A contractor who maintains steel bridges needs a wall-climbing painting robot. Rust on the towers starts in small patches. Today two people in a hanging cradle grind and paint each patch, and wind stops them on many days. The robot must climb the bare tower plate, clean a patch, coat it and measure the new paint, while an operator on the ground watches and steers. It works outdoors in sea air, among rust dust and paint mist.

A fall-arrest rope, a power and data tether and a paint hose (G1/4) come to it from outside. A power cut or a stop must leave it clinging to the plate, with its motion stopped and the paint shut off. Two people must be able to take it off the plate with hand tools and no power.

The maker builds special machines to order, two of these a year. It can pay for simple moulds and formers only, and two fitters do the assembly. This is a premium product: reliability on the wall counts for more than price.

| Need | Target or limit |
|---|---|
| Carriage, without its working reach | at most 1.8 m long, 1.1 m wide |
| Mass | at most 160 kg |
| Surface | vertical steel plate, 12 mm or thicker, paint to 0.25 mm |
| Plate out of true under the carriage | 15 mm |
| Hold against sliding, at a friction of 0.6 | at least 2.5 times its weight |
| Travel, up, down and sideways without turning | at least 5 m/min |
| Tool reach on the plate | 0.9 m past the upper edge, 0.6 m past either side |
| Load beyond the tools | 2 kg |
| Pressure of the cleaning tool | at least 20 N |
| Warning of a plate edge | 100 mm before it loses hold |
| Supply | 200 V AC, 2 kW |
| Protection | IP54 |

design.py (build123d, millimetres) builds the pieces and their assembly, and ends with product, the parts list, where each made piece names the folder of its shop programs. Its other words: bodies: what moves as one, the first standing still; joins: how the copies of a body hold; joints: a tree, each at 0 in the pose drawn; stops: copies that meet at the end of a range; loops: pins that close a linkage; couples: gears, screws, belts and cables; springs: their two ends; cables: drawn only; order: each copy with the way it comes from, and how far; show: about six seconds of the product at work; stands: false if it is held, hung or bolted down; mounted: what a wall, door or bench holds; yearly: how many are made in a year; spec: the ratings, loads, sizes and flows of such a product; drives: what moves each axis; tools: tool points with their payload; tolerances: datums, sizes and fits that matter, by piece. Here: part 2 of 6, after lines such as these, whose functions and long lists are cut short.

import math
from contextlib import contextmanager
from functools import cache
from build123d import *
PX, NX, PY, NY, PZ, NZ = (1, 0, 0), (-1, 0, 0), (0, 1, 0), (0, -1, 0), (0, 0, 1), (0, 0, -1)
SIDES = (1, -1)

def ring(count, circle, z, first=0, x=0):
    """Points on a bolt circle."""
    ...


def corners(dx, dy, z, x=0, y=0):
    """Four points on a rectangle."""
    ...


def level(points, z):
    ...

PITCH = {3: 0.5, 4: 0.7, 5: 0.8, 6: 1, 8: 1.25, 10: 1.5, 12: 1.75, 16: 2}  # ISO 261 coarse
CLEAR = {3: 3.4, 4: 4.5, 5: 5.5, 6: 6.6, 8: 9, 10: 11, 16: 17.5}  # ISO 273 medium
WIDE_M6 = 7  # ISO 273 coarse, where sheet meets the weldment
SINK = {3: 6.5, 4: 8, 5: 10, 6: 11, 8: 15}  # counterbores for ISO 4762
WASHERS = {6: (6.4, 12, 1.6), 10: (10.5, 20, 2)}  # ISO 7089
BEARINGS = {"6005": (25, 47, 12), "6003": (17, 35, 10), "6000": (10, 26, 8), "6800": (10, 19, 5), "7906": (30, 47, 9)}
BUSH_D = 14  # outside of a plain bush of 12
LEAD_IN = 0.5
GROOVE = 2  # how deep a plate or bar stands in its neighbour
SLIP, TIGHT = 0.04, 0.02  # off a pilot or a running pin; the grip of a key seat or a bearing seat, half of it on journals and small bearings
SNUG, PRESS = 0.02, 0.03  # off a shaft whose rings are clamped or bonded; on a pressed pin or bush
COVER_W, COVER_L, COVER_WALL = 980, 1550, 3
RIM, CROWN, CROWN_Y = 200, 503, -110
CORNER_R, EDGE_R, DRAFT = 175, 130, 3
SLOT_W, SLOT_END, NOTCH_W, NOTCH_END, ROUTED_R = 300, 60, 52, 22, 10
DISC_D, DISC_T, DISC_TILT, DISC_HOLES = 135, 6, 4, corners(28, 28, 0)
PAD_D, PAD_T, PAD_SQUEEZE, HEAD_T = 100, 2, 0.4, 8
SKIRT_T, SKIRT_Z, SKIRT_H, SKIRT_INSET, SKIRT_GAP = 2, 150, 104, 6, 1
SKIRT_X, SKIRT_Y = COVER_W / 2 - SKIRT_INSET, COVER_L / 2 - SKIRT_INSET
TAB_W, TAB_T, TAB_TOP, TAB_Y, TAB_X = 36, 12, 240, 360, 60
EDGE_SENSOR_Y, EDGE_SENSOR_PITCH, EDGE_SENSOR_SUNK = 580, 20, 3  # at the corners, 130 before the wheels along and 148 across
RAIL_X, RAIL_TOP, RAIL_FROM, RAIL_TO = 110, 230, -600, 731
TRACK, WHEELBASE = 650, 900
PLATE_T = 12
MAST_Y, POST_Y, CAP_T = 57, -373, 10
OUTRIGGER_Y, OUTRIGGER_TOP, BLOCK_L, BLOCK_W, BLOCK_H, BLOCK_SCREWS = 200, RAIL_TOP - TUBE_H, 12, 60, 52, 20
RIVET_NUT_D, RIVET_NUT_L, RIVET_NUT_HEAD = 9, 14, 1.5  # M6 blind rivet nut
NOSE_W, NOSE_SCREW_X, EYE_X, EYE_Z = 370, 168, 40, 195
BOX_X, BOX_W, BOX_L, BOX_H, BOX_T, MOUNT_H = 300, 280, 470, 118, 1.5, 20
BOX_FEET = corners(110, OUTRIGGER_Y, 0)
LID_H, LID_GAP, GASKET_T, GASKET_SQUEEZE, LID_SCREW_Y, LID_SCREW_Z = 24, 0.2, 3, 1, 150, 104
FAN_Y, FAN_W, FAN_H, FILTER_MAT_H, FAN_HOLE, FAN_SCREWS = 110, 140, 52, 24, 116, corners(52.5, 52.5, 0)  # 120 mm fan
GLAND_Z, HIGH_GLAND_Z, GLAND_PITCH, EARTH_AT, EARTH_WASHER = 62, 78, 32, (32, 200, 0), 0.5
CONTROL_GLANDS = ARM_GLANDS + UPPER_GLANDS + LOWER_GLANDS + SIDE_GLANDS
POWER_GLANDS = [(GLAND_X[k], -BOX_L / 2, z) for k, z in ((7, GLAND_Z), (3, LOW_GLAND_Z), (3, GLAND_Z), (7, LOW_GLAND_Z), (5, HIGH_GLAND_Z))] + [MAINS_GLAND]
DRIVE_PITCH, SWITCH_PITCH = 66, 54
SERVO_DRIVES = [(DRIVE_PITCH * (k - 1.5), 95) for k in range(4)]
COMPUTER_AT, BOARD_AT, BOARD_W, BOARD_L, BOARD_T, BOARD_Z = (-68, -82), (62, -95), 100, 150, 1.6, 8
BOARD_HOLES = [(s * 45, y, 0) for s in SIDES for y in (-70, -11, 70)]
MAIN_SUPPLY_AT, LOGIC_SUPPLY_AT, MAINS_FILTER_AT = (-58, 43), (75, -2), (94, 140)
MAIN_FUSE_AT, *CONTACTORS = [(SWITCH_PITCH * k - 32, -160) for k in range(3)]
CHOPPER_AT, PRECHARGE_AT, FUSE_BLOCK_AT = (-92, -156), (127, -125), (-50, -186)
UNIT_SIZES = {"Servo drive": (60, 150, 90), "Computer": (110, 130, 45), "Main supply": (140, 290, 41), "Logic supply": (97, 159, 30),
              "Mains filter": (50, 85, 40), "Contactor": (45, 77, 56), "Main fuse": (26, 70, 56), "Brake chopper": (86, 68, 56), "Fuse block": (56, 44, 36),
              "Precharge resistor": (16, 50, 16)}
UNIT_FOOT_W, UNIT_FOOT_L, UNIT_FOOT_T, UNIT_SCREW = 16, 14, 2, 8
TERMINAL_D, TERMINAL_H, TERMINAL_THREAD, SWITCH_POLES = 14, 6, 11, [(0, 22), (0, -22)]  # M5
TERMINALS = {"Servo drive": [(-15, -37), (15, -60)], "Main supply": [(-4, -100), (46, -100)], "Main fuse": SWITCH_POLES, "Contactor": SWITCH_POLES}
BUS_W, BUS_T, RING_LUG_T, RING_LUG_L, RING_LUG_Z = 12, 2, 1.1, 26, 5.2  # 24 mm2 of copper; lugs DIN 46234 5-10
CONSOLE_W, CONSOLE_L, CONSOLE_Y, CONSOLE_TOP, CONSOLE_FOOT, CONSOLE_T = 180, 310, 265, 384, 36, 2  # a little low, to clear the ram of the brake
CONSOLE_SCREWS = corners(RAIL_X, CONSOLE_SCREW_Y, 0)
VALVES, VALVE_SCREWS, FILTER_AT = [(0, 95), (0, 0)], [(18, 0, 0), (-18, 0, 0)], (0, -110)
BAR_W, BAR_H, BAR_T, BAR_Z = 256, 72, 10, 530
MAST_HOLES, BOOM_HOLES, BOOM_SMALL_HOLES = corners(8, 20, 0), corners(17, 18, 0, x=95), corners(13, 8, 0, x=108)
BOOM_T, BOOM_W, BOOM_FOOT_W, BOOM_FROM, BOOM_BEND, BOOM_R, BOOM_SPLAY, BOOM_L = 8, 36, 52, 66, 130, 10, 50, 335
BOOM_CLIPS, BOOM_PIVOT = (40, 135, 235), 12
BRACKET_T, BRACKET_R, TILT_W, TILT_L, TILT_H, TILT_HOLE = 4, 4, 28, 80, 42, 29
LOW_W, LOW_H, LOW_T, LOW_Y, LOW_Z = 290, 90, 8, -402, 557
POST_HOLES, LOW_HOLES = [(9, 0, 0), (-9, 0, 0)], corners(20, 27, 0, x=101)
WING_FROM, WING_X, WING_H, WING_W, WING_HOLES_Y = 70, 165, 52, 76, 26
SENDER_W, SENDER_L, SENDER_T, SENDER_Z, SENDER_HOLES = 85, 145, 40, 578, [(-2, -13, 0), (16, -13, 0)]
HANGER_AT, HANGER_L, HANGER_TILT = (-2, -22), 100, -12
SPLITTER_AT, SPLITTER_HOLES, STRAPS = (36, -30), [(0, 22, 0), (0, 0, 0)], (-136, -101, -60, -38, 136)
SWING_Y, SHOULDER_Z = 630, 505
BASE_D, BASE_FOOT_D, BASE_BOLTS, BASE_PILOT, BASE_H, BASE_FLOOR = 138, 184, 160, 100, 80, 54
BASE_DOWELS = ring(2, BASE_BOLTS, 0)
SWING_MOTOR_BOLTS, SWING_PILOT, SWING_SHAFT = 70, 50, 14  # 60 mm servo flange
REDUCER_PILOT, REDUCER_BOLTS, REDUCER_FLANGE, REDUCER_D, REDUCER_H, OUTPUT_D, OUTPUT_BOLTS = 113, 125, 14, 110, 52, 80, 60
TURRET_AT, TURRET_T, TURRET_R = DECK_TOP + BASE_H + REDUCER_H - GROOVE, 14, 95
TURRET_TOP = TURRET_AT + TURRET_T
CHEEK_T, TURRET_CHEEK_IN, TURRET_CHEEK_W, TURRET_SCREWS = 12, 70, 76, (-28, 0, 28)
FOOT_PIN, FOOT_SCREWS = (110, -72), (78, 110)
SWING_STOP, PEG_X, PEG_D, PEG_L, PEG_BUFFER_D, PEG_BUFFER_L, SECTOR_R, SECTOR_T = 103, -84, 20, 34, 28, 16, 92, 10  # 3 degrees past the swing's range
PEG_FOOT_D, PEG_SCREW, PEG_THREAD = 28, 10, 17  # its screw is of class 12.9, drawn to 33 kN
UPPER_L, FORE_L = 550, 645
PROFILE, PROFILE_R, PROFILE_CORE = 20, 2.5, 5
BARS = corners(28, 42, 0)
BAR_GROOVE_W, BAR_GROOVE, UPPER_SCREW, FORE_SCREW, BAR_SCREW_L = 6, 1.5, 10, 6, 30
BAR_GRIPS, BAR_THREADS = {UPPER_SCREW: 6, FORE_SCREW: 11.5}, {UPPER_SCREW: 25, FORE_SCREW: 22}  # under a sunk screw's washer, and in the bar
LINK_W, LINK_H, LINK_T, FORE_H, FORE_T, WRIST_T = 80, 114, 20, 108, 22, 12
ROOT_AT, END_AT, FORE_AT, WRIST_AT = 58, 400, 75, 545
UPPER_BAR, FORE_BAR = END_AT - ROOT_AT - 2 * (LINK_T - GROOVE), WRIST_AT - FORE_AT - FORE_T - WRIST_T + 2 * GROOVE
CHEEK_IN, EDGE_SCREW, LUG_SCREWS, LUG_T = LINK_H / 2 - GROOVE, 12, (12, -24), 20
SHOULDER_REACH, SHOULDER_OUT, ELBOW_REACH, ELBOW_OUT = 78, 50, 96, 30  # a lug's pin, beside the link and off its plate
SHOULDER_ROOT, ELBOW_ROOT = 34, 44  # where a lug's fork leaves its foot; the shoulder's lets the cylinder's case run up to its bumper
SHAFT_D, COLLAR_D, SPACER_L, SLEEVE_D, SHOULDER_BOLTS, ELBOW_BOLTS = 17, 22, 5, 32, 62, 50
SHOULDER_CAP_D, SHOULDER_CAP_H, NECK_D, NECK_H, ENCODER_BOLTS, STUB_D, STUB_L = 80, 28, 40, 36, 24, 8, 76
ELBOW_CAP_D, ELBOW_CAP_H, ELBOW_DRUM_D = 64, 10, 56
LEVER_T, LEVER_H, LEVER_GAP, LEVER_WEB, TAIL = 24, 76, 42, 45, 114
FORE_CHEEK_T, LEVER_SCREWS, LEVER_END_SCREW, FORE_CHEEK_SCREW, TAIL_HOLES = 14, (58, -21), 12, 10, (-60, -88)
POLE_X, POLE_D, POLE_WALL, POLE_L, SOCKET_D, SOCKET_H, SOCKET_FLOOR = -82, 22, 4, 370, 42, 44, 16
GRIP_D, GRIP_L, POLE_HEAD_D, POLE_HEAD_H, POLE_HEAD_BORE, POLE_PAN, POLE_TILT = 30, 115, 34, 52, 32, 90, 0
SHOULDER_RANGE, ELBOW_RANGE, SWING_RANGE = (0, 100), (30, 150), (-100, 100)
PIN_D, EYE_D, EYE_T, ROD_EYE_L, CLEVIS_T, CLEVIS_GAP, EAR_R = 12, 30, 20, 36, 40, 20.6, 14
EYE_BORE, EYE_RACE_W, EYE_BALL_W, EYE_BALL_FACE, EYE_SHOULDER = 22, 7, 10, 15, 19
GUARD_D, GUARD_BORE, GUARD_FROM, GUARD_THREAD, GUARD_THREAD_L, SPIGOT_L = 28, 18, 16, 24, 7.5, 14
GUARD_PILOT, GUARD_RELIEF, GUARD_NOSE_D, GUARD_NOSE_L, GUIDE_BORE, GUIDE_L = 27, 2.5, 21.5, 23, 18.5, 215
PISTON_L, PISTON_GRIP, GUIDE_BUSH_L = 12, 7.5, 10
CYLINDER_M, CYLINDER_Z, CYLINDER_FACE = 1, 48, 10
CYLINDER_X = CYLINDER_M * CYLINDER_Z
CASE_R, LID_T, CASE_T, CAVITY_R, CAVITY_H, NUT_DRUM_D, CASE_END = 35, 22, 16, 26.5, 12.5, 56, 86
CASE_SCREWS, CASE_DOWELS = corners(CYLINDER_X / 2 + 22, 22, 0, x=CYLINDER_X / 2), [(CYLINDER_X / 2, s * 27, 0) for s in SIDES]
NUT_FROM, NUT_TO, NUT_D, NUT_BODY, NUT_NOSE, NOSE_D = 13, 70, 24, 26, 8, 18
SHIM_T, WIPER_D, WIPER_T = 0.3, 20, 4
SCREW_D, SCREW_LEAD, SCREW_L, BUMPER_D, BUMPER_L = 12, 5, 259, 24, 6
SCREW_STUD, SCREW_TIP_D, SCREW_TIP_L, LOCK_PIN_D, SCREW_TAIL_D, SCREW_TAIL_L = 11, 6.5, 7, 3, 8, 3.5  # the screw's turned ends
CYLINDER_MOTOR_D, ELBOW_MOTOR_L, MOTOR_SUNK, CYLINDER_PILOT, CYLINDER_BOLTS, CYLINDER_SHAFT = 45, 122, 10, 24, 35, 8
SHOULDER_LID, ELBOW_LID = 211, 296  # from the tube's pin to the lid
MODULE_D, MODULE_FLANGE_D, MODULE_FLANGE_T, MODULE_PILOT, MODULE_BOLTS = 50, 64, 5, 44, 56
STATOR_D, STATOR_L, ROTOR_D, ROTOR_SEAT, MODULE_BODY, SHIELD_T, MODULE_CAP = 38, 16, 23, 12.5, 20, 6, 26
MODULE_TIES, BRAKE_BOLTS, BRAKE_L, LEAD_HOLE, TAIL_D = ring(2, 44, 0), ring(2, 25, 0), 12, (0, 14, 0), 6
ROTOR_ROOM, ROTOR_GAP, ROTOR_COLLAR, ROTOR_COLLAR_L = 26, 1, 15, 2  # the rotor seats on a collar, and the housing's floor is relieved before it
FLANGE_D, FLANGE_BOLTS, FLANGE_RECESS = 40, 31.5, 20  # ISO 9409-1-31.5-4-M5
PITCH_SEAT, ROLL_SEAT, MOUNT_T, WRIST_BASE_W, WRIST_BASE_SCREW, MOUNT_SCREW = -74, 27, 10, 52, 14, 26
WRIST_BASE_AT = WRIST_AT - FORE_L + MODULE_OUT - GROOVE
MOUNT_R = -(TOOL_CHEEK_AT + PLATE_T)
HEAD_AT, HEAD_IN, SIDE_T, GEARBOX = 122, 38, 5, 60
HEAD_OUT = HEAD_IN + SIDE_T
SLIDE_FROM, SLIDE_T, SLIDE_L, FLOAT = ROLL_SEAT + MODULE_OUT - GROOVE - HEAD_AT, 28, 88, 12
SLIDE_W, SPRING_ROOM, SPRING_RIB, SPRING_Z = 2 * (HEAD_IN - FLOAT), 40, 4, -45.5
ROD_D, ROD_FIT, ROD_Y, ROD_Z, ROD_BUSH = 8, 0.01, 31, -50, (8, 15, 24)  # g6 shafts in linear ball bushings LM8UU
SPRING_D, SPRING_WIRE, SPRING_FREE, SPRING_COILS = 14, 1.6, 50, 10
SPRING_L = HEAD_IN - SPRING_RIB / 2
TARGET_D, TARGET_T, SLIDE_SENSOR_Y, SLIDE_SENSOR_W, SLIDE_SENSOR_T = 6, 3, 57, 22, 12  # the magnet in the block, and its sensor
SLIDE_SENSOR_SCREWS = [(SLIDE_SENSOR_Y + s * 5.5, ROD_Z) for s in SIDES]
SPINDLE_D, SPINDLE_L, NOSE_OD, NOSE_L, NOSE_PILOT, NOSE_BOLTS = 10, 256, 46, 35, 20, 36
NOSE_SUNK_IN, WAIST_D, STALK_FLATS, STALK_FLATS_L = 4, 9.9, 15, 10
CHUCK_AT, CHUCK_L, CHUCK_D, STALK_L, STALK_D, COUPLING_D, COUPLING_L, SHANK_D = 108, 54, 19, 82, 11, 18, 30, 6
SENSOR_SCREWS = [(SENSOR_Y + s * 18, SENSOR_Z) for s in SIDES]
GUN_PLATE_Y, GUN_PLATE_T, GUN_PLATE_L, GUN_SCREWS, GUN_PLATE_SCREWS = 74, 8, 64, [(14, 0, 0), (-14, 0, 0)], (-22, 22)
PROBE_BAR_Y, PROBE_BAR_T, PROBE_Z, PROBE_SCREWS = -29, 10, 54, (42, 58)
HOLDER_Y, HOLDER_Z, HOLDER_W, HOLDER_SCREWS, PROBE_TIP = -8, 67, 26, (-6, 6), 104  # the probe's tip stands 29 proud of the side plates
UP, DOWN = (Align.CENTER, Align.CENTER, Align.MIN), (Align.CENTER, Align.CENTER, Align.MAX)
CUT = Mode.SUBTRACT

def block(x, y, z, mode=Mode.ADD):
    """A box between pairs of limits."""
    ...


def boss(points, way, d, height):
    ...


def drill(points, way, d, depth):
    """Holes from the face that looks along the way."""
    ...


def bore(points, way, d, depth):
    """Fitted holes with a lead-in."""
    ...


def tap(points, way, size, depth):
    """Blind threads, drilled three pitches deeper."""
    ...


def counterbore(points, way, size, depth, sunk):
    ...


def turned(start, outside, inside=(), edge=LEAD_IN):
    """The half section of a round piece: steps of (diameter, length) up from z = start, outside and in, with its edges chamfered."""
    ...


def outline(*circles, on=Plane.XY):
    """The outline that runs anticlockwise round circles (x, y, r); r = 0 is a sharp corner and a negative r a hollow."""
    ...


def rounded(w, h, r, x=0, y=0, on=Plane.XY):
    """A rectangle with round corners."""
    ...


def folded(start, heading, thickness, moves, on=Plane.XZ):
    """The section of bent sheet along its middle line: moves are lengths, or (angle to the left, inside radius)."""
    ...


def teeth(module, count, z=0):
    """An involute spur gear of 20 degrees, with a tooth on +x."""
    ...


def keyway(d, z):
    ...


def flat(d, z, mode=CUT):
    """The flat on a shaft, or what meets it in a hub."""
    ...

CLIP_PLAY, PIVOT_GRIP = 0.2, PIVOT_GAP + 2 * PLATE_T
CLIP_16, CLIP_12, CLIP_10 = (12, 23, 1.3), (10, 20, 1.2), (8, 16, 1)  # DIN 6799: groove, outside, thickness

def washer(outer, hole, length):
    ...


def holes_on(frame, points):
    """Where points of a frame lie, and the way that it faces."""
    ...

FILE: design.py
@cache
def make_cover_pad():
    with BuildPart() as part:
        Cylinder(PAD_D / 2, PAD_T, align=UP)
        drill(level(DISC_HOLES, PAD_T), PZ, 6, PAD_T)
    return part.part


SKIRT_SIDE = [(SKIRT_X, s * y, 0) for s in SIDES for y in (TAB_Y, OUTRIGGER_Y - BLOCK_SCREWS, OUTRIGGER_Y + BLOCK_SCREWS)]


SKIRT_SENSORS = [end * y for end in SIDES for y in (EDGE_SENSOR_Y, WHEELBASE // 2)]  # at the corners, and beside the wheels


def sensor_screws(at):
    return [(SKIRT_X, at + s * EDGE_SENSOR_PITCH / 2, 0) for s in SIDES]


@cache
def make_skirt():
    """Half of the skirt; turned over, it is the other half."""
    r = CORNER_R - SKIRT_INSET
    with BuildPart() as part:
        moves = [SKIRT_X - r - SKIRT_GAP, (90, r - SKIRT_T), 2 * (SKIRT_Y - r), (90, r - SKIRT_T), SKIRT_X - r - SLOT_W / 2]
        extrude(folded((SKIRT_GAP, SKIRT_T / 2 - SKIRT_Y), 0, SKIRT_T, moves, Plane.XY), SKIRT_H / 2, both=True)
        drill(SKIRT_SIDE, PX, WIDE_M6, SKIRT_T)
        drill([(NOSE_SCREW_X, SKIRT_Y, 0)], PY, WIDE_M6, SKIRT_T)
        drill([(TAB_X, -SKIRT_Y, 0)], NY, WIDE_M6, SKIRT_T)
        for at in SKIRT_SENSORS:
            drill(sensor_screws(at), PX, CLEAR[4], SKIRT_T)
    return part.part


@cache
def make_cover_tab():
    """Bonded into the cover's rim and screwed from outside the skirt."""
    ledge = SKIRT_Z + SKIRT_H / 2 + 5
    wall = lambda z: SKIRT_INSET + SKIRT_T - COVER_WALL - (z - RIM) * math.tan(math.radians(DRAFT))
    section = [(-TAB_T, SKIRT_Z - 15, 0), (-2, SKIRT_Z - 15, 0), (0, SKIRT_Z - 11, 0), (4, ledge - 4, -4),
               (wall(ledge), ledge, 0), (wall(TAB_TOP), TAB_TOP, 0), (-TAB_T, TAB_TOP, 0)]
    with BuildPart() as part:
        extrude(outline(*section, on=Plane.XZ), TAB_W / 2, both=True)
        drill([(0, 0, SKIRT_Z)], PX, 6, TAB_T)
    return part.part


# ---------------------------------------------------------------- crossbar, booms, lower bracket and console
def mirrored(points):
    return [(s * x, y, z) for s in SIDES for x, y, z in points]


@cache
def make_crossbar():
    with BuildPart() as part:
        extrude(rounded(BAR_W, BAR_H, 2), BAR_T)
        drill(level(MAST_HOLES + mirrored(BOOM_HOLES), BAR_T), PZ, CLEAR[5], BAR_T)
        drill(level(mirrored(BOOM_SMALL_HOLES), BAR_T), PZ, CLEAR[3], BAR_T)
    return part.part


BLADE = Pos(BOOM_BEND, 0, BOOM_R) * Rot(0, -BOOM_SPLAY, 0) * Pos(0, 0, -BOOM_R)  # where the boom's straight front face starts


@cache
def make_boom():
    with BuildPart() as part:
        extrude(folded((BOOM_FROM, -BOOM_T / 2), 0, BOOM_T, [BOOM_BEND - BOOM_FROM, (BOOM_SPLAY, BOOM_R), BOOM_L]), BOOM_W / 2, both=True)
        extrude(rounded(58, BOOM_FOOT_W, 3, x=BOOM_FROM + 29), -BOOM_T)
        drill(BOOM_HOLES, PZ, 5, BOOM_T)
        drill(BOOM_SMALL_HOLES, PZ, 3, BOOM_T)
        drill(*holes_on(BLADE, [(x, 0, 0) for x in BOOM_CLIPS]), 4, BOOM_T)
        drill(*holes_on(BLADE, [(BOOM_L - BOOM_PIVOT, 0, 0)]), CLEAR[5], BOOM_T)
    return part.part


def angle_bracket(start, corner, height, width):
    """An angle on z = 0, with the outer face of its upright leg at x = corner."""
    bend = BRACKET_R + BRACKET_T
    extrude(folded((start, BRACKET_T / 2), 0, BRACKET_T, [corner - bend - start, (90, BRACKET_R), height - bend]), width / 2, both=True)


@cache
def make_camera_bracket():
    with BuildPart() as part:
        angle_bracket(-BOOM_PIVOT, TILT_L, TILT_H, TILT_W)
        drill([(0, 0, 0)], NZ, CLEAR[5], BRACKET_T)
        drill([(TILT_L, 0, TILT_HOLE)], PX, CLEAR[6], BRACKET_T)  # 1/4-20 UNC camera screw
    return part.part


@cache
def make_lower_bracket():
    with BuildPart() as part:
        extrude(rounded(LOW_W, LOW_H, 2), LOW_T)
        drill([(x, POST_Y - LOW_Y, LOW_T) for x, _, _ in POST_HOLES], PZ, CLEAR[5], LOW_T)
        drill(level(mirrored(LOW_HOLES), LOW_T), PZ, CLEAR[4], LOW_T)
        drill([(SPLITTER_AT[0] + x, SPLITTER_AT[1] + y, LOW_T) for x, y, _ in SPLITTER_HOLES], PZ, CLEAR[4], LOW_T)
        drill([(*HANGER_AT, LOW_T)], PZ, 5, LOW_T)
    return part.part


WING_HOLES = [(WING_X, s * WING_HOLES_Y, SENDER_Z + x - LOW_Z + BRACKET_T) for s in SIDES for x, _, _ in SENDER_HOLES]


@cache
def make_transmitter_bracket():
    with BuildPart() as part:
        angle_bracket(WING_FROM, WING_X, WING_H, WING_W)
        drill(LOW_HOLES, NZ, 4, BRACKET_T)
        drill(WING_HOLES, PX, CLEAR[4], BRACKET_T)
    return part.part


HANGER_HOLES = [(x - (SENDER_HOLES[0][0] + SENDER_HOLES[1][0]) / 2, -HANGER_L, 0) for x, _, _ in SENDER_HOLES]


@cache
def make_hanger():
    with BuildPart() as part:
        extrude(outline((0, 0, 8), (-13, 12 - HANGER_L, -5), (-11, -HANGER_L, 7), (11, -HANGER_L, 7), (13, 12 - HANGER_L, -5)), BRACKET_T)
        drill([(0, 0, 0)], NZ, CLEAR[5], BRACKET_T)
        drill(HANGER_HOLES, NZ, CLEAR[4], BRACKET_T)
    return part.part


CONSOLE_H = CONSOLE_TOP - RAIL_TOP - RIVET_NUT_HEAD


@cache
def make_console():
    t = CONSOLE_T
    foot, leg = CONSOLE_FOOT - t, CONSOLE_H - 4 * t
    with BuildPart() as part:
        moves = [foot, (90, t), leg, (-90, t), CONSOLE_W - 4 * t, (-90, t), leg, (90, t), foot]
        extrude(folded((-CONSOLE_W / 2 - CONSOLE_FOOT, t / 2), 0, t, moves), CONSOLE_L / 2, both=True)
        drill(CONSOLE_SCREWS, NZ, WIDE_M6 + 0.5, t)
        drill([(x + dx, y + dy, CONSOLE_H) for x, y in VALVES for dx, dy, _ in VALVE_SCREWS], PZ, CLEAR[4], t)
        drill([(*FILTER_AT, CONSOLE_H)], PZ, 16.5, t)
    return part.part


# ---------------------------------------------------------------- boxes
def pan(width, length, height):
    """A pan folded from one sheet, open at the top."""
    t, bend, gap = BOX_T, 2 * BOX_T, 0.3
    for across, along, plane in ((width, length, Plane.XZ), (length, width, Plane.YZ)):
        moves = [height - bend, (90, t), across - 2 * bend, (90, t), height - bend]
        extrude(folded((t / 2 - across / 2, height), -90, t, moves, plane), along / 2 - bend, both=True)
    for s in SIDES:
        block((s * width / 2, s * (width / 2 - t)), (-length / 2, length / 2), (bend, height))
        block((t + gap - width / 2, width / 2 - t - gap), (s * length / 2, s * (length / 2 - t)), (bend, height))


def unit_screws(unit, at=(0, 0)):
    return [(at[0], at[1] + s * (UNIT_SIZES[unit][1] / 2 + UNIT_SCREW), 0) for s in SIDES]


def terminals(unit):
    return [(x, y, UNIT_SIZES[unit][2] + TERMINAL_H) for x, y in TERMINALS.get(unit, ())]


POWER_UNITS = [("Main supply", MAIN_SUPPLY_AT), ("Logic supply", LOGIC_SUPPLY_AT), ("Mains filter", MAINS_FILTER_AT), ("Main fuse", MAIN_FUSE_AT),
               ("Brake chopper", CHOPPER_AT), ("Precharge resistor", PRECHARGE_AT)] + [("Contactor", at) for at in CONTACTORS]
CONTROL_UNITS = [("Servo drive", at) for at in SERVO_DRIVES] + [("Computer", COMPUTER_AT), ("Fuse block", FUSE_BLOCK_AT)]
STANDOFFS = [(BOARD_AT[0] + x, BOARD_AT[1] + y, 0) for x, y, _ in BOARD_HOLES]


def lid_screws(side, x):
    return [(side * x, s * LID_SCREW_Y, LID_SCREW_Z) for s in SIDES]


def wall_of(gland):
    """The way out of a box through a gland."""
    return (0, math.copysign(1, gland[1]), 0) if abs(gland[1]) == BOX_L / 2 else NX


def tray(units, glands):
    pan(BOX_W, BOX_L, BOX_H)
    drill(BOX_FEET, NZ, WIDE_M6, BOX_T)
    drill([EARTH_AT], NZ, 4, BOX_T)
    drill([p for unit, at in units for p in unit_screws(unit, at)], NZ, CLINCH_SHANK, BOX_T)
    for s in SIDES:
        drill(lid_screws(s, BOX_W / 2), (s, 0, 0), CLINCH_SHANK, BOX_T)
    for way in (PY, NY, NX):
        drill([p for p in glands if wall_of(p) == way], way, 16.2, BOX_T)


@cache
def make_power_box():
    with BuildPart() as part:
        tray(POWER_UNITS, POWER_GLANDS)
    return part.part


@cache
def make_control_box():
    with BuildPart() as part:
        tray(CONTROL_UNITS, CONTROL_GLANDS)
        drill(STANDOFFS, NZ, 4.2, BOX_T)
    return part.part


LID_W, LID_L = BOX_W + 2 * (BOX_T + LID_GAP), BOX_L + 2 * (BOX_T + LID_GAP)
LID_TOP = BOX_H + GASKET_T - GASKET_SQUEEZE + BOX_T
LID_EARTH = (EARTH_AT[0], -EARTH_AT[1], 0)


@cache
def make_box_lid():
    with BuildPart() as part:
        pan(LID_W, LID_L, LID_H)
        drill([LID_EARTH], NZ, 4, BOX_T)
        drill([(0, s * FAN_Y, 0) for s in SIDES], NZ, FAN_HOLE, BOX_T)
        drill([(x, y + s * FAN_Y, 0) for s in SIDES for x, y, _ in FAN_SCREWS], NZ, CLEAR[4], BOX_T)
        for s in SIDES:
            drill(level(lid_screws(s, LID_W / 2), LID_TOP - LID_SCREW_Z), (s, 0, 0), CLEAR[4], BOX_T)
    return part.part


@cache
def make_lid_gasket():
    with BuildPart() as part:
        extrude(rounded(BOX_W - 1, BOX_L - 1, 1), GASKET_T)
        extrude(rounded(BOX_W - 24, BOX_L - 24, 6), GASKET_T, mode=CUT)
    return part.part


def bus_strip(holes, pitch):
    """From its first hole, along x."""
    span = (holes - 1) * pitch
    with BuildPart() as part:
        extrude(rounded(span + BUS_W, BUS_W, 2, x=span / 2), BUS_T)
        drill([(k * pitch, 0, 0) for k in range(holes)], NZ, CLEAR[5], BUS_T)
    return part.part


@cache
def make_bus_bar():
    return bus_strip(len(SERVO_DRIVES), DRIVE_PITCH)


@cache
def make_bus_link():
    return bus_strip(2, SWITCH_PITCH)


@cache
def make_interface_board():
    with BuildPart() as part:
        extrude(rounded(BOARD_W, BOARD_L, 0), BOARD_T)
        drill(BOARD_HOLES, NZ, 3.2, BOARD_T)
    return part.part


# ---------------------------------------------------------------- arm base and turret
@cache
def make_arm_base():
    floor = BASE_FLOOR
    with BuildPart() as part:
        outside = [(BASE_PILOT - SLIP, 4), (BASE_FOOT_D, PLATE_T), (BASE_D, BASE_H - PLATE_T)]
        inside = [(92, floor + 4), (SWING_PILOT, 10), (96, BASE_H - floor - 17), (REDUCER_PILOT, 7)]
        revolve(turned(-4, outside, inside), Axis.Z)
        drill(ring(8, BASE_BOLTS, PLATE_T, 22.5), PZ, CLEAR[8], PLATE_T)
        bore(BASE_DOWELS, NZ, 6, PLATE_T)
        drill(ring(4, SWING_MOTOR_BOLTS, floor + 10, 45), PZ, 5, 10)
        tap(ring(8, REDUCER_BOLTS, BASE_H), PZ, 6, 14)
    return part.part


TURRET_CHEEK_MID = TURRET_CHEEK_IN + CHEEK_T / 2
CHEEK_BOLTS = [(x, s * TURRET_CHEEK_MID, 0) for s in SIDES for x in TURRET_SCREWS]


@cache
def make_turret_plate():
    with BuildPart() as part:
        extrude(outline((0, 0, TURRET_R), (FOOT_PIN[0] + 6, -14, 10), (FOOT_PIN[0] + 6, 14, 10)), TURRET_T)
        bore([(0, 0, 0)], NZ, OUTPUT_D, GROOVE)
        drill([(0, 0, 0)], NZ, 30, TURRET_T)
        drill(ring(8, OUTPUT_BOLTS, 0, 22.5) + [(x, 0, 0) for x in FOOT_SCREWS], NZ, CLEAR[8], TURRET_T)
        drill([(PEG_X, 0, 0)], NZ, CLEAR[PEG_SCREW], TURRET_T)
        drill(CHEEK_BOLTS, NZ, CLEAR[6], TURRET_T)
        with BuildSketch(Plane.XY.offset(TURRET_T)):
            with Locations(*[(0, s * TURRET_CHEEK_MID) for s in SIDES]):
                SlotCenterToCenter(TURRET_CHEEK_W, CHEEK_T + 0.1)
        extrude(amount=-GROOVE, mode=CUT)
    return part.part


SECTOR_BOLTS = ring(8, REDUCER_BOLTS, 0)[1:4]


@cache
def make_swing_stop():
    """Lies on the reducer's flange under three of its screws; the turret's peg meets its ends (ISO 10218-1)."""
    half = math.radians(180 - SWING_STOP) - math.asin(PEG_BUFFER_D / 2 / -PEG_X)
    far = 3 * SECTOR_R
    with BuildPart() as part:
        with BuildSketch():
            Circle(SECTOR_R)
            Circle(REDUCER_D / 2 + 0.5, mode=CUT)
            Polygon((0, 0), (far * math.sin(half), far * math.cos(half)), (-far * math.sin(half), far * math.cos(half)), align=None, mode=Mode.INTERSECT)
        extrude(amount=SECTOR_T)
        drill(SECTOR_BOLTS, NZ, CLEAR[6], SECTOR_T)
    return part.part


@cache
def make_stop_peg():
    with BuildPart() as part:
        revolve(turned(-PEG_L, [(PEG_D, PEG_BUFFER_L), (PEG_FOOT_D, PEG_L - PEG_BUFFER_L)]), Axis.Z)
        tap([(0, 0, 0)], PZ, PEG_SCREW, PEG_THREAD)
    return part.part


@cache
def make_peg_buffer():
    with BuildPart() as part:
        revolve(turned(0, [(PEG_BUFFER_D, PEG_BUFFER_L)], [(PEG_D, PEG_BUFFER_L)], 0), Axis.Z)
    return part.part


def bearing_seat(bolts):
    """In a cheek on z = 0: a 6003 from the outer face, with the threads of its cap."""
    bore([(0, 0, CHEEK_T)], PZ, BEARINGS["6003"][1] - TIGHT, BEARINGS["6003"][2])
    drill([(0, 0, 0)], NZ, 30, CHEEK_T)
    drill(ring(4, bolts, 0, 45), NZ, 4, CHEEK_T)


@cache
def make_turret_cheek():
    foot = TURRET_TOP - GROOVE - SHOULDER_Z
    with BuildPart() as part:
        extrude(outline((0, 0, TURRET_CHEEK_W / 2), (-TURRET_CHEEK_W / 2, foot, 0), (TURRET_CHEEK_W / 2, foot, 0)), CHEEK_T)
        bearing_seat(SHOULDER_BOLTS)
        tap([(x, foot, CHEEK_T / 2) for x in TURRET_SCREWS], NY, 6, 16)
    return part.part


@cache
def make_foot_clevis():
    """Round the shoulder cylinder's lower pin."""
    foot, back = TURRET_TOP - SHOULDER_Z - FOOT_PIN[1], FOOT_SCREWS[0] - FOOT_PIN[0] - 14
    with BuildPart() as part:
        extrude(outline((0, 0, EAR_R), (back + 4, foot + 20, 4), (back, foot, 0), (EAR_R, foot, 0)), CLEVIS_T / 2, both=True)
        block((back, EAR_R), (-18, EAR_R), (-CLEVIS_GAP / 2, CLEVIS_GAP / 2), CUT)
        bore([(0, 0, -CLEVIS_T / 2)], NZ, PIN_D, CLEVIS_T)
        tap([(x - FOOT_PIN[0], foot, 0) for x in FOOT_SCREWS], NY, 8, 14)
    return part.part


CAP_GRIP = 5.5


def bearing_cap(outside, inside, bolts):
    height = outside[0][1]
    revolve(turned(0, outside, inside), Axis.Z)
    counterbore(ring(4, bolts, height, 45), PZ, 4, height, height - CAP_GRIP)


@cache
def make_shoulder_cap():
    with BuildPart() as part:
        bearing_cap([(SHOULDER_CAP_D, SHOULDER_CAP_H)], [(30, SHOULDER_CAP_H)], SHOULDER_BOLTS)
    return part.part


@cache
def make_encoder_housing():
    high = SHOULDER_CAP_H + NECK_H
    with BuildPart() as part:
        bearing_cap([(SHOULDER_CAP_D, SHOULDER_CAP_H), (NECK_D, NECK_H)], [(32, high - 4), (16, 4)], SHOULDER_BOLTS)
        drill(ring(3, ENCODER_BOLTS, high), PZ, CLEAR[3], 4)
    return part.part


@cache
def make_elbow_cap():
    with BuildPart() as part:
        bearing_cap([(ELBOW_CAP_D, ELBOW_CAP_H)], [(30, ELBOW_CAP_H)], ELBOW_BOLTS)
    return part.part


SHOULDER_SPAN, ELBOW_SPAN = TURRET_CHEEK_IN + CHEEK_T, CHEEK_IN + CHEEK_T  # to the outer faces of the bearings


@cache
def make_shoulder_shaft():
    end = -SHOULDER_SPAN - 4 - STUB_L
    with BuildPart() as part:
        revolve(turned(end, [(STUB_D - SLIP, STUB_L), (COLLAR_D, 4), (SHAFT_D - SNUG, 2 * SHOULDER_SPAN - 0.5)]), Axis.Z)
        tap([(0, 0, SHOULDER_SPAN - 0.5)], PZ, 6, 16)
        flat(STUB_D, (end, end + 18))
    return part.part


@cache
def make_elbow_shaft():
    with BuildPart() as part:
        revolve(turned(-ELBOW_SPAN - 4, [(COLLAR_D, 4), (SHAFT_D - SNUG, 2 * ELBOW_SPAN - 0.5)]), Axis.Z)
        tap([(0, 0, ELBOW_SPAN - 0.5)], PZ, 6, 16)
    return part.part


@cache
def make_shaft_washer():
    return washer(COLLAR_D, CLEAR[6], 3)


@cache
def make_bearing_spacer():
    """Its collar centres it in the cheek's hole of 30, and its nose bears on the inner ring."""
    length = SPACER_L - SNUG
    with BuildPart() as part:
        revolve(turned(SNUG, [(29.6, length - 1), (COLLAR_D, 1)], [(SHAFT_D + 0.2, length)]), Axis.Z)
    return part.part


def hub(d, length):
    with BuildPart() as part:
        revolve(turned(-length / 2, [(d, length)], [(SHAFT_D + 0.2, length)]), Axis.Z)
        drill([(0, -d / 2, 0)], NY, 6, d / 2)
    return part.part


@cache
def make_shoulder_sleeve():
    return hub(SLEEVE_D - SLIP, 2 * (CHEEK_IN + GROOVE))


@cache
def make_elbow_drum():
    return hub(ELBOW_DRUM_D, LEVER_GAP - 0.15)


# ---------------------------------------------------------------- links
def bar_section():
    """Grooved aluminium profile, 20 x 20 with a slot of 6."""
    half = [(3, -10.1), (3, -8.2), (5.6, -8.2), (5.6, -6.9), (3.2, -4.5)]
    with BuildSketch() as section:
        RectangleRounded(PROFILE, PROFILE, PROFILE_R)
        with PolarLocations(0, 4):
            Polygon(*half, *[(-x, y) for x, y in half[::-1]], align=None, mode=CUT)
        Circle(PROFILE_CORE / 2, mode=CUT)
    return section.sketch


@cache
def make_upper_bar():
    with BuildPart() as part:
        with BuildSketch():
            RectangleRounded(PROFILE, PROFILE, PROFILE_R)
            with PolarLocations(PROFILE / 2, 4):
                Rectangle(2 * BAR_GROOVE, BAR_GROOVE_W, mode=CUT)
        extrude(amount=UPPER_BAR)
        for z, way in ((0, NZ), (UPPER_BAR, PZ)):
            tap([(0, 0, z)], way, UPPER_SCREW, BAR_THREADS[UPPER_SCREW])
    return part.part

@cache
def make_forearm_bar():
    with BuildPart() as part:
        extrude(bar_section(), FORE_BAR)
        for z, way in ((0, NZ), (FORE_BAR, PZ)):
            drill([(0, 0, z)], way, FORE_SCREW, BAR_THREADS[FORE_SCREW])
    return part.part


def end_plate(height, thickness, screw, sunk=True):
    """Below its outer face at z = 0, with a pocket and a screw hole for each bar."""
    extrude(rounded(LINK_W, height, 1), -thickness)
    for x, y, _ in BARS:
        extrude(rounded(PROFILE + 0.25, PROFILE + 0.25, PROFILE_R, x, y, Plane.XY.offset(-thickness)), GROOVE, mode=CUT)
    drill(BARS, PZ, CLEAR[screw], thickness)
    if sunk:
        drill(BARS, PZ, WASHERS[screw][1] + 1, thickness - GROOVE - BAR_GRIPS[screw])


@cache
def make_link_plate():
    with BuildPart() as part:
        end_plate(LINK_H, LINK_T, UPPER_SCREW)
        drill([(x, 0, 0) for x in LUG_SCREWS], PZ, 8, LINK_T)
        for s in SIDES:
            tap([(i * EDGE_SCREW, s * LINK_H / 2, -LINK_T / 2) for i in SIDES], (0, s, 0), 6, 15)
    return part.part


FORE_CHEEK_MID = LEVER_H / 2 + FORE_CHEEK_T / 2
FORE_PLATE_HOLES = [(0, s * LEVER_END_SCREW, 0) for s in SIDES] + corners(FORE_CHEEK_SCREW, FORE_CHEEK_MID, 0)


@cache
def make_forearm_plate():
    with BuildPart() as part:
        end_plate(FORE_H, FORE_T, FORE_SCREW)
        drill(FORE_PLATE_HOLES, PZ, CLEAR[6], FORE_T)
    return part.part


def module_seat(z, depth):
    """Takes a wrist module from the face at z."""
    bore([(0, 0, z)], PZ, MODULE_D, depth)
    drill(ring(6, MODULE_BOLTS, z), PZ, 3, depth)


@cache
def make_wrist_plate():
    with BuildPart() as part:
        end_plate(FORE_H, WRIST_T, FORE_SCREW, sunk=False)
        module_seat(0, WRIST_T)
    return part.part


def cheek_root(x):
    """In a cheek on z = 0: the groove and screws for the link plate that is centred at x."""
    block((x - LINK_T / 2 - 0.05, x + LINK_T / 2 + 0.05), (-LINK_W, LINK_W), (0, GROOVE), CUT)
    counterbore([(x, s * EDGE_SCREW, CHEEK_T) for s in SIDES], PZ, 6, CHEEK_T, CHEEK_SUNK)


ROOT_MID, END_MID, CHEEK_SUNK = ROOT_AT + LINK_T / 2, END_AT - LINK_T / 2 - UPPER_L, 6.2


@cache
def make_root_cheek():
    side = LINK_W / 2 - 3
    with BuildPart() as part:
        extrude(outline((0, 0, 30), (ROOT_MID - 16, -side, 3), (ROOT_MID + 13, -side, 3), (ROOT_MID + 13, side, 3), (ROOT_MID - 16, side, 3)), CHEEK_T)
        cheek_root(ROOT_MID)
        bore([(0, 0, 0)], NZ, SLEEVE_D, GROOVE)
        bore([(0, 0, GROOVE)], NZ, SHAFT_D, CHEEK_T)
        bore([(0, 0, CHEEK_T)], PZ, SHAFT_D, CHEEK_T)
    return part.part


@cache
def make_elbow_cheek(notched=False):
    side, turn = LINK_W / 2 - 3, math.radians(ELBOW_RANGE[1])
    notch = [(-20, 20, 12), (-POLE_X * math.cos(turn), -POLE_X * math.sin(turn), -SOCKET_D / 2 - 3), (END_MID + 40, side - 9, 12)] if notched else [(END_MID + 40, side, 3)]
    with BuildPart() as part:
        extrude(outline((0, 0, 34), *notch, (END_MID - 13, side, 3), (END_MID - 13, -side, 3), (END_MID + 40, -side, 3)), CHEEK_T)
        cheek_root(END_MID)
        bearing_seat(ELBOW_BOLTS)
    return part.part


def make_notched_cheek():
    """The elbow's upper cheek leaves room for the camera pole."""
    return make_elbow_cheek(True)


def lug(reach, out, root):
    """On a link plate's outer face; takes a cylinder's rod eye."""
    section = [(LUG_SCREWS[0] + 12, 0, 0), (LUG_SCREWS[0] + 9, LUG_T - 3, 3), (-root, LUG_T + 9, -9), (-reach, out, EAR_R), (-root, 0, 0)]
    with BuildPart() as part:
        extrude(outline(*section, on=Plane.XZ), CLEVIS_T / 2, both=True)
        extrude(rounded(60, CLEVIS_GAP, 8.5, x=-reach + 23 - 30), 2 * out, mode=CUT)
        bore([(-reach, -CLEVIS_T / 2, out)], NY, PIN_D, CLEVIS_T)
        drill([(x, 0, LUG_T) for x in LUG_SCREWS], PZ, CLEAR[8], LUG_T)
    return part.part


@cache
def make_shoulder_lug():
    return lug(SHOULDER_REACH, SHOULDER_OUT, SHOULDER_ROOT)


@cache
def make_elbow_lug():
    return lug(ELBOW_REACH, ELBOW_OUT, ELBOW_ROOT)


@cache
def make_elbow_lever():
    top = LEVER_H / 2
    with BuildPart() as part:
        extrude(outline((-TAIL, 0, LEVER_T / 2), (FORE_AT, -LEVER_T / 2, 0), (FORE_AT, LEVER_T / 2, 0)), top, both=True)
        extrude(rounded(2 * TAIL, LEVER_GAP, 7, x=LEVER_WEB - TAIL, on=Plane.XZ), LEVER_T, both=True, mode=CUT)
        bore([(0, 0, -top)], NZ, SHAFT_D, LEVER_H)
        bore([(-TAIL, 0, -top)], NZ, PIN_D, LEVER_H)
        drill([(POLE_X, 0, top)], PZ, 6, top)
        drill([(x, 0, -top) for x in TAIL_HOLES], NZ, 5, top)
        tap([(FORE_AT, 0, s * LEVER_END_SCREW) for s in SIDES], PX, 6, 16)
        for s in SIDES:
            tap([(LEVER_SCREWS[0], 0, s * top)], (0, 0, s), 6, 14)
            drill([(LEVER_SCREWS[1], 0, s * top)], (0, 0, s), 6, top)
    return part.part


FORE_CHEEK_SUNK = 6.2


@cache
def make_forearm_cheek():
    with BuildPart() as part:
        extrude(outline((0, 0, 30), (FORE_AT, -LINK_W / 2, 0), (FORE_AT, LINK_W / 2, 0)), FORE_CHEEK_T)
        bore([(0, 0, FORE_CHEEK_T)], PZ, SHAFT_D, FORE_CHEEK_T)
        counterbore([(x, 0, FORE_CHEEK_T) for x in LEVER_SCREWS], PZ, 6, FORE_CHEEK_T, FORE_CHEEK_SUNK)
        tap([(FORE_AT, s * FORE_CHEEK_SCREW, FORE_CHEEK_T / 2) for s in SIDES], PX, 6, 16)
    return part.part


@cache
def make_pole_socket():
    with BuildPart() as part:
        revolve(turned(0, [(SOCKET_D, SOCKET_H)], [(CLEAR[6], SOCKET_FLOOR - 7), (13, 7), (POLE_D + 0.2, SOCKET_H - SOCKET_FLOOR)]), Axis.Z)
        drill([(0, -SOCKET_D / 2, SOCKET_H - 12)], NY, 6, SOCKET_D / 2)
    return part.part


@cache
def make_pole():
    with BuildPart() as part:
        revolve(turned(0, [(POLE_D, POLE_L)], [(POLE_D - 2 * POLE_WALL, POLE_L)], 0), Axis.Z)
    return part.part


@cache
def make_pole_grip():
    with BuildPart() as part:
        revolve(turned(0, [(GRIP_D, GRIP_L)], [(POLE_D, GRIP_L)], 0), Axis.Z)
    return part.part


@cache
def make_pole_head():
    with BuildPart() as part:
        revolve(turned(0, [(POLE_HEAD_D, POLE_HEAD_H)], [(POLE_D + 0.2, POLE_HEAD_BORE), (5, POLE_HEAD_H - POLE_HEAD_BORE)]), Axis.Z)
        drill([(0, -POLE_HEAD_D / 2, 12)], NY, 6, POLE_HEAD_D / 2)
    return part.part


# ---------------------------------------------------------------- electric cylinders
def gear_case(z, thickness):
    extrude(outline((0, 0, CASE_R), (CYLINDER_X, 0, CASE_R), on=Plane.XY.offset(z)), thickness)


MOTOR_SCREW_SUNK = 4.5


@cache
def make_cylinder_lid():
    seat = BEARINGS["7906"]
    with BuildPart() as part:
        gear_case(0, LID_T)
        bore([(0, 0, LID_T)], PZ, seat[1], seat[2])  # H7: the standing outer ring slides in
        drill([(0, 0, LID_T)], PZ, 41, seat[2] + 1)
        bore([(0, 0, 0)], NZ, GUARD_PILOT, GROOVE)
        drill([(0, 0, 0)], NZ, GUARD_THREAD, LID_T)
        drill([(CYLINDER_X, 0, 0)], NZ, CYLINDER_MOTOR_D + 1, MOTOR_SUNK)
        bore([(CYLINDER_X, 0, MOTOR_SUNK)], NZ, CYLINDER_PILOT, LID_T - MOTOR_SUNK)
        counterbore(ring(4, CYLINDER_BOLTS, LID_T, 45, CYLINDER_X), PZ, 4, LID_T, MOTOR_SCREW_SUNK)
        drill(CASE_SCREWS, NZ, CLEAR[4], LID_T)
        bore(level(CASE_DOWELS, LID_T), PZ, 4, LID_T)
    return part.part


@cache
def make_cylinder_case():
    seat = BEARINGS["7906"]
    with BuildPart() as part:
        gear_case(LID_T, CASE_T)
        boss([(0, 0, LID_T + CASE_T)], PZ, NUT_DRUM_D, CASE_END - LID_T - CASE_T)
        drill([(x, 0, LID_T) for x in (0, CYLINDER_X)], NZ, 2 * CAVITY_R, CAVITY_H)
        bore([(0, 0, LID_T + CAVITY_H)], NZ, seat[1], NUT_TO + SHIM_T - LID_T - CAVITY_H)  # H7: it slides over the outer ring
        drill([(0, 0, NUT_TO)], NZ, 41, 1)
        drill([(0, 0, LID_T)], NZ, SCREW_D + 1, CASE_END - LID_T)
        drill([(0, 0, CASE_END)], PZ, WIPER_D, WIPER_T)
        bore([(0, 0, CASE_END - WIPER_T)], PZ, BUSH_D, GUIDE_BUSH_L)
        drill(level(CASE_SCREWS, LID_T), NZ, 4, CASE_T)
        bore(level(CASE_DOWELS, LID_T), NZ, 4, CASE_T)
    return part.part


CYLINDER_GEAR_AT, NUT_AT, NUT_GEAR_D = LID_T + 1, NUT_TO - NUT_BODY, 35
NUT_JOURNAL = BEARINGS["7906"][0] + TIGHT / 2


@cache
def make_nut_gear():
    """Turns the ball nut between two angular contact bearings."""
    wide = BEARINGS["7906"][2]
    with BuildPart() as part:
        extrude(teeth(CYLINDER_M, CYLINDER_Z, CYLINDER_GEAR_AT), CYLINDER_FACE)
        revolve(turned(NUT_FROM, [(NUT_JOURNAL, wide), (NUT_GEAR_D, NUT_TO - NUT_FROM - 2 * wide), (NUT_JOURNAL, wide)]), Axis.Z)
        rims = part.edges().filter_by(GeomType.CIRCLE).filter_by(lambda e: abs(e.radius - NUT_GEAR_D / 2) < 0.01)
        fillet(rims.sort_by_distance((0, 0, CYLINDER_GEAR_AT + CYLINDER_FACE))[0], 0.8)
        bore([(0, 0, NUT_TO)], PZ, NUT_D, NUT_BODY)
        drill([(0, 0, NUT_AT)], PZ, NOSE_D, NUT_NOSE)
        drill([(0, 0, NUT_FROM)], NZ, GUARD_NOSE_D + 1, NUT_AT - NUT_NOSE - NUT_FROM)
        drill([(NUT_GEAR_D / 2, 0, NUT_AT + 8)], PX, 4, NUT_GEAR_D / 2)
    return part.part


@cache
def make_motor_gear():
    with BuildPart() as part:
        extrude(teeth(CYLINDER_M, CYLINDER_Z), CYLINDER_FACE)
        bore([(0, 0, 0)], NZ, CYLINDER_SHAFT, CYLINDER_FACE)
        keyway(CYLINDER_SHAFT, (0, CYLINDER_FACE))
    return part.part


CROSS_PIN_AT, LOCK_PIN_AT = GUARD_FROM + SPIGOT_L / 2 + 0.5, SCREW_STUD + SCREW_TIP_L / 2
GUARD_THREAD_END = GROOVE + GUARD_RELIEF + GUARD_THREAD_L


def guard_tube(lid, across):
    """From the pin of its eye at z = 0. It is piloted in the lid, and its nose carries the piston's bore on to the ball nut.
    Its thread ends at any angle, so the hole for the eye's cross pin is drilled with the tube screwed home in its own lid."""
    length = lid + GUARD_THREAD_END + GUARD_NOSE_L - GUARD_FROM
    with BuildPart() as part:
        steps = [(GUARD_D, lid - GUARD_FROM - 1), (GUARD_PILOT - SNUG, GROOVE + 1), (GUARD_THREAD - 2.2, GUARD_RELIEF), (GUARD_THREAD, GUARD_THREAD_L),
                 (GUARD_NOSE_D, GUARD_NOSE_L)]
        revolve(turned(GUARD_FROM, steps, [(GUARD_BORE, length - GUIDE_L), (GUIDE_BORE, GUIDE_L)]), Axis.Z)
        drill([Vector(0, 0, CROSS_PIN_AT) + Vector(across) * GUARD_D / 2], across, 5, GUARD_D)
    return part.part


@cache
def make_shoulder_tube():
    return guard_tube(SHOULDER_LID, PY)


@cache
def make_elbow_tube():
    return guard_tube(ELBOW_LID, PX)


def eye(length):
    """Round a pin along y, with its shank along z."""
    extrude(outline((0, 0, EYE_D / 2), (EYE_D / 2, length, 0), (-EYE_D / 2, length, 0), on=Plane.XZ), EYE_T / 2, both=True)
    bore([(0, EYE_T / 2, 0)], PY, EYE_BORE - TIGHT, (EYE_T + EYE_RACE_W) / 2)
    drill([(0, EYE_T / 2, 0)], PY, EYE_SHOULDER, EYE_T)


@cache
def make_tube_eye():
    with BuildPart() as part:
        eye(GUARD_FROM)
        boss([(0, 0, GUARD_FROM)], PZ, GUARD_BORE - 0.1, SPIGOT_L)
        chamfer(part.faces().sort_by(Axis.Z)[-1].edges(), LEAD_IN)
        drill([(GUARD_BORE / 2, 0, CROSS_PIN_AT)], PX, 5, GUARD_BORE)
    return part.part


@cache
def make_rod_eye():
    """Screwed home on the ball screw's stud, and pinned through the stud's plain tip."""
    with BuildPart() as part:
        eye(ROD_EYE_L)
        drill([(0, 0, ROD_EYE_L)], PZ, 8, SCREW_STUD + 1.5)
        drill([(0, 0, ROD_EYE_L)], PZ, 8 - PITCH[8], SCREW_STUD + SCREW_TIP_L + 3)
        drill([(0, EYE_T / 2, ROD_EYE_L - LOCK_PIN_AT)], PY, LOCK_PIN_D, EYE_T)
    return part.part


def clevis_pin(grip):
    with BuildPart() as part:
        steps = [(18, 3), (PIN_D - SLIP, grip + CLIP_PLAY), (CLIP_12[0], CLIP_12[2] + 0.05), (PIN_D - SLIP, 2.5)]
        revolve(turned(-grip / 2 - 3, steps), Axis.Z)
    return part.part


@cache
def make_clevis_pin():
    return clevis_pin(CLEVIS_T)


@cache
def make_lever_pin():
    return clevis_pin(LEVER_H)


@cache
def make_eye_spacer():
    return washer(2 * EAR_R, PIN_D + 0.2, (LEVER_GAP - CLEVIS_GAP) / 2)


@cache
def make_guide_piston():
    """On the screw's tail: it runs in the guard tube, vents it, and is the stop against the nut."""
    seat = SCREW_TAIL_L + 0.5
    with BuildPart() as part:
        inside = [(SINK[4], PISTON_L - PISTON_GRIP), (CLEAR[4], PISTON_GRIP - seat), (SCREW_TAIL_D, seat)]
        revolve(turned(-PISTON_L, [(GUIDE_BORE - SLIP, PISTON_L)], inside, 0.3), Axis.Z)
        drill(ring(2, 14.5, 0), PZ, 2, PISTON_L)
    return part.part


@cache
def make_cylinder_bumper():
    with BuildPart() as part:
        revolve(turned(0, [(BUMPER_D, BUMPER_L)], [(SCREW_D, BUMPER_L)], 0), Axis.Z)
    return part.part


# ---------------------------------------------------------------- wrist modules
SHIELD_BACK, END_PLAY = -MODULE_BODY - SHIELD_T, 0.2
MODULE_BACK = SHIELD_BACK - MODULE_CAP


@cache
def make_module_housing():
    _, seat, wide = BEARINGS["6800"]
    with BuildPart() as part:
        outside = [(MODULE_D - SLIP, MODULE_BODY), (MODULE_FLANGE_D, MODULE_FLANGE_T), (MODULE_PILOT - SLIP, 2)]
        revolve(turned(-MODULE_BODY, outside, [(STATOR_D, MODULE_BODY - ROTOR_GAP), (ROTOR_ROOM, ROTOR_GAP), (seat - TIGHT / 2, wide), (16, 2)]), Axis.Z)
        drill(ring(6, MODULE_BOLTS, MODULE_FLANGE_T), PZ, CLEAR[3], MODULE_FLANGE_T)
        tap(level(MODULE_TIES, -MODULE_BODY), NZ, 3, 10)
    return part.part


@cache
def make_module_shield():
    _, seat, wide = BEARINGS["6800"]
    with BuildPart() as part:
        revolve(turned(SHIELD_BACK, [(MODULE_D - 0.4, SHIELD_T), (STATOR_D - SLIP, 2)], [(16, SHIELD_T - wide - END_PLAY), (seat - TIGHT / 2, wide + 2 + END_PLAY)]), Axis.Z)
        drill(level(MODULE_TIES, SHIELD_BACK), NZ, CLEAR[3], SHIELD_T)
        drill(level(BRAKE_BOLTS, SHIELD_BACK), NZ, 3, SHIELD_T + 2)
        drill(level([LEAD_HOLE], SHIELD_BACK), NZ, 4, SHIELD_T + 2)
    return part.part


MODULE_CABLE = (0, 11, MODULE_BACK)


@cache
def make_module_cap():
    with BuildPart() as part:
        revolve(turned(MODULE_BACK, [(MODULE_D - 0.4, MODULE_CAP)], [(0, 3), (STATOR_D, MODULE_CAP - 3)]), Axis.Z)
        drill(level(MODULE_TIES, MODULE_BACK), NZ, CLEAR[3], MODULE_CAP)
        drill([MODULE_CABLE], NZ, 8, 3)
    return part.part


ROTOR_TAIL, ROTOR_NOSE = MODULE_BACK + 7, 17


@cache
def make_rotor_shaft():
    journal, _, wide = BEARINGS["6800"]
    with BuildPart() as part:
        middle = [(ROTOR_SEAT, MODULE_BODY + STATOR_AT - ROTOR_COLLAR_L), (ROTOR_COLLAR, ROTOR_COLLAR_L), (ROTOR_SEAT, -STATOR_AT)]
        steps = [(TAIL_D - SLIP, -MODULE_BODY - wide - ROTOR_TAIL), (journal - SNUG, wide), *middle, (journal - SNUG, ROTOR_NOSE)]
        revolve(turned(ROTOR_TAIL, steps, edge=0.3), Axis.Z)
        flat(journal, (8, ROTOR_NOSE))
        flat(TAIL_D, (ROTOR_TAIL, SHIELD_BACK - 1))
    return part.part


FLANGE_SUNK = 5.2


def on_flange(thickness):
    """In a plate on z = 0: the pilot and sunk screws for a module's ISO 9409-1-31.5-4-M5 flange."""
    bore([(0, 0, 0)], NZ, FLANGE_D, GROOVE)
    counterbore(ring(4, FLANGE_BOLTS, thickness, 45), PZ, 5, thickness, thickness - PLATE_T + FLANGE_SUNK)


@cache
def make_wrist_base():
    """On the roll module's flange; y runs along the pitch axis."""
    half, foot = WRIST_BASE_W / 2, PITCH_SEAT - GROOVE
    with BuildPart() as part:
        extrude(outline((0, 0, half), (-half, foot, 0), (half, foot, 0)), PLATE_T)
        on_flange(PLATE_T)
        tap([(s * WRIST_BASE_SCREW, foot, PLATE_T / 2) for s in SIDES], NY, 5, 14)
    return part.part


WRIST_BASE_MID, MOUNT_MID = WRIST_BASE_AT + PLATE_T / 2, ROLL_SEAT - MOUNT_T / 2


@cache
def make_wrist_cheek():
    half = WRIST_BASE_W / 2 - 3
    with BuildPart() as part:
        extrude(outline((0, 0, 34), (WRIST_BASE_AT, half, 3), (WRIST_BASE_AT, -half, 3)), -MOUNT_T)
        module_seat(0, MOUNT_T)
        block((WRIST_BASE_AT - 0.05, WRIST_BASE_AT + PLATE_T + 0.05), (-LINK_W, LINK_W), (-GROOVE, 0), CUT)
        drill([(WRIST_BASE_MID, s * WRIST_BASE_SCREW, 0) for s in SIDES], PZ, CLEAR[5], MOUNT_T)
    return part.part


@cache
def make_tool_cheek():
    with BuildPart() as part:
        extrude(outline((0, 0, 26), (MOUNT_MID - 1, -MOUNT_SCREW, 7.5), (MOUNT_MID - 1, MOUNT_SCREW, 7.5)), PLATE_T)
        on_flange(PLATE_T)
        counterbore([(MOUNT_MID, s * MOUNT_SCREW, 0) for s in SIDES], NZ, 4, PLATE_T, 4.5)
    return part.part


@cache
def make_tool_mount():
    """Carries the tool roll module; y runs along the pitch axis."""
    with BuildPart() as part:
        extrude(outline((0, 0, MOUNT_R), (-MOUNT_R, -MOUNT_R, 0), (MOUNT_R, -MOUNT_R, 0)), -MOUNT_T)
        module_seat(0, MOUNT_T)
        tap([(s * MOUNT_SCREW, -MOUNT_R, -MOUNT_T / 2) for s in SIDES], NY, 4, 10)
    return part.part


# ---------------------------------------------------------------- tool head
@cache
def make_slide_block():
    """The head floats in its four ball bushings. Its sides are the stops, and the springs bear on the rib between its pockets."""
    with BuildPart() as part:
        extrude(rounded(SLIDE_W, SLIDE_L, 2), SLIDE_T)
        for s in SIDES:
            extrude(rounded(SLIDE_W, SPRING_ROOM, 4.5, x=s * (SLIDE_W + SPRING_RIB) / 2, on=Plane.XY.offset(PLATE_T)), SLIDE_T, mode=CUT)
            bore([(s * SLIDE_W / 2, i * ROD_Y, ROD_Z - SLIDE_FROM) for i in SIDES], (s, 0, 0), ROD_BUSH[1], SLIDE_W / 2)
        drill([(SPRING_RIB / 2, 0, SPRING_Z - SLIDE_FROM)], PX, CLEAR[ROD_D], SPRING_RIB)
        on_flange(PLATE_T)
        drill([(0, SLIDE_L / 2, ROD_Z - SLIDE_FROM)], PY, TARGET_D + 0.1, TARGET_T)
    return part.part


@cache
def make_guide_rod():
    with BuildPart() as part:
        revolve(turned(-HEAD_IN, [(ROD_D - ROD_FIT, 2 * HEAD_IN)], edge=0.3), Axis.Z)
        for s in SIDES:
            tap([(0, 0, s * HEAD_IN)], (0, 0, s), 4, 9)
    return part.part


@cache
def make_float_spring():
    with BuildPart() as part:
        revolve(turned(0, [(SPRING_D, SPRING_L)], [(SPRING_D - 2 * SPRING_WIRE, SPRING_L)], 0), Axis.Z)
    return part.part


ROD_SCREWS = [(s * ROD_Y, ROD_Z) for s in SIDES] + [(0, SPRING_Z)]  # the third rod carries the springs
BRIDGE_SCREWS = [(GUN_PLATE_Y, z) for z in GUN_PLATE_SCREWS] + [(PROBE_BAR_Y, z) for z in PROBE_SCREWS] + [(HOLDER_Y + y, HOLDER_Z) for y in HOLDER_SCREWS]


@cache
def make_side_plate():
    """x runs to the gun and y away from the wrist."""
    with BuildPart() as part:
        extrude(outline((-40, -55, 5), (76, -55, 5), (76, 52, 5), (60, 70, 5), (-22, 70, 5), (-40, 52, 5)), SIDE_T)
        drill([(0, 0, 0)], NZ, NOSE_PILOT, SIDE_T)
        drill(ring(4, NOSE_BOLTS, 0, 45), NZ, CLEAR[3], SIDE_T)
        drill([(x, y, 0) for x, y in ROD_SCREWS + BRIDGE_SCREWS + SENSOR_SCREWS + SLIDE_SENSOR_SCREWS], NZ, CLEAR[4], SIDE_T)
    return part.part


NOSE_SUNK = 22


@cache
def make_spindle_housing():
    """Its pilot passes the side plate and centres in the gearbox."""
    _, seat, wide = BEARINGS["6000"]
    pilot = SIDE_T + NOSE_SUNK_IN
    with BuildPart() as part:
        revolve(turned(-pilot, [(NOSE_PILOT - SNUG, pilot), (NOSE_OD, NOSE_L)], [(14, pilot + 6), (22, NOSE_L - wide - 6), (seat - TIGHT / 2, wide)]), Axis.Z)
        counterbore(ring(4, NOSE_BOLTS, NOSE_L, 45), PZ, 3, NOSE_L, NOSE_SUNK)
    return part.part


SPINDLE_CLIP, SPINDLE_KEY, CHUCK_BORE = HEAD_OUT + NOSE_L + 0.3, (3, 3, 20), SPINDLE_L / 2 - CHUCK_AT
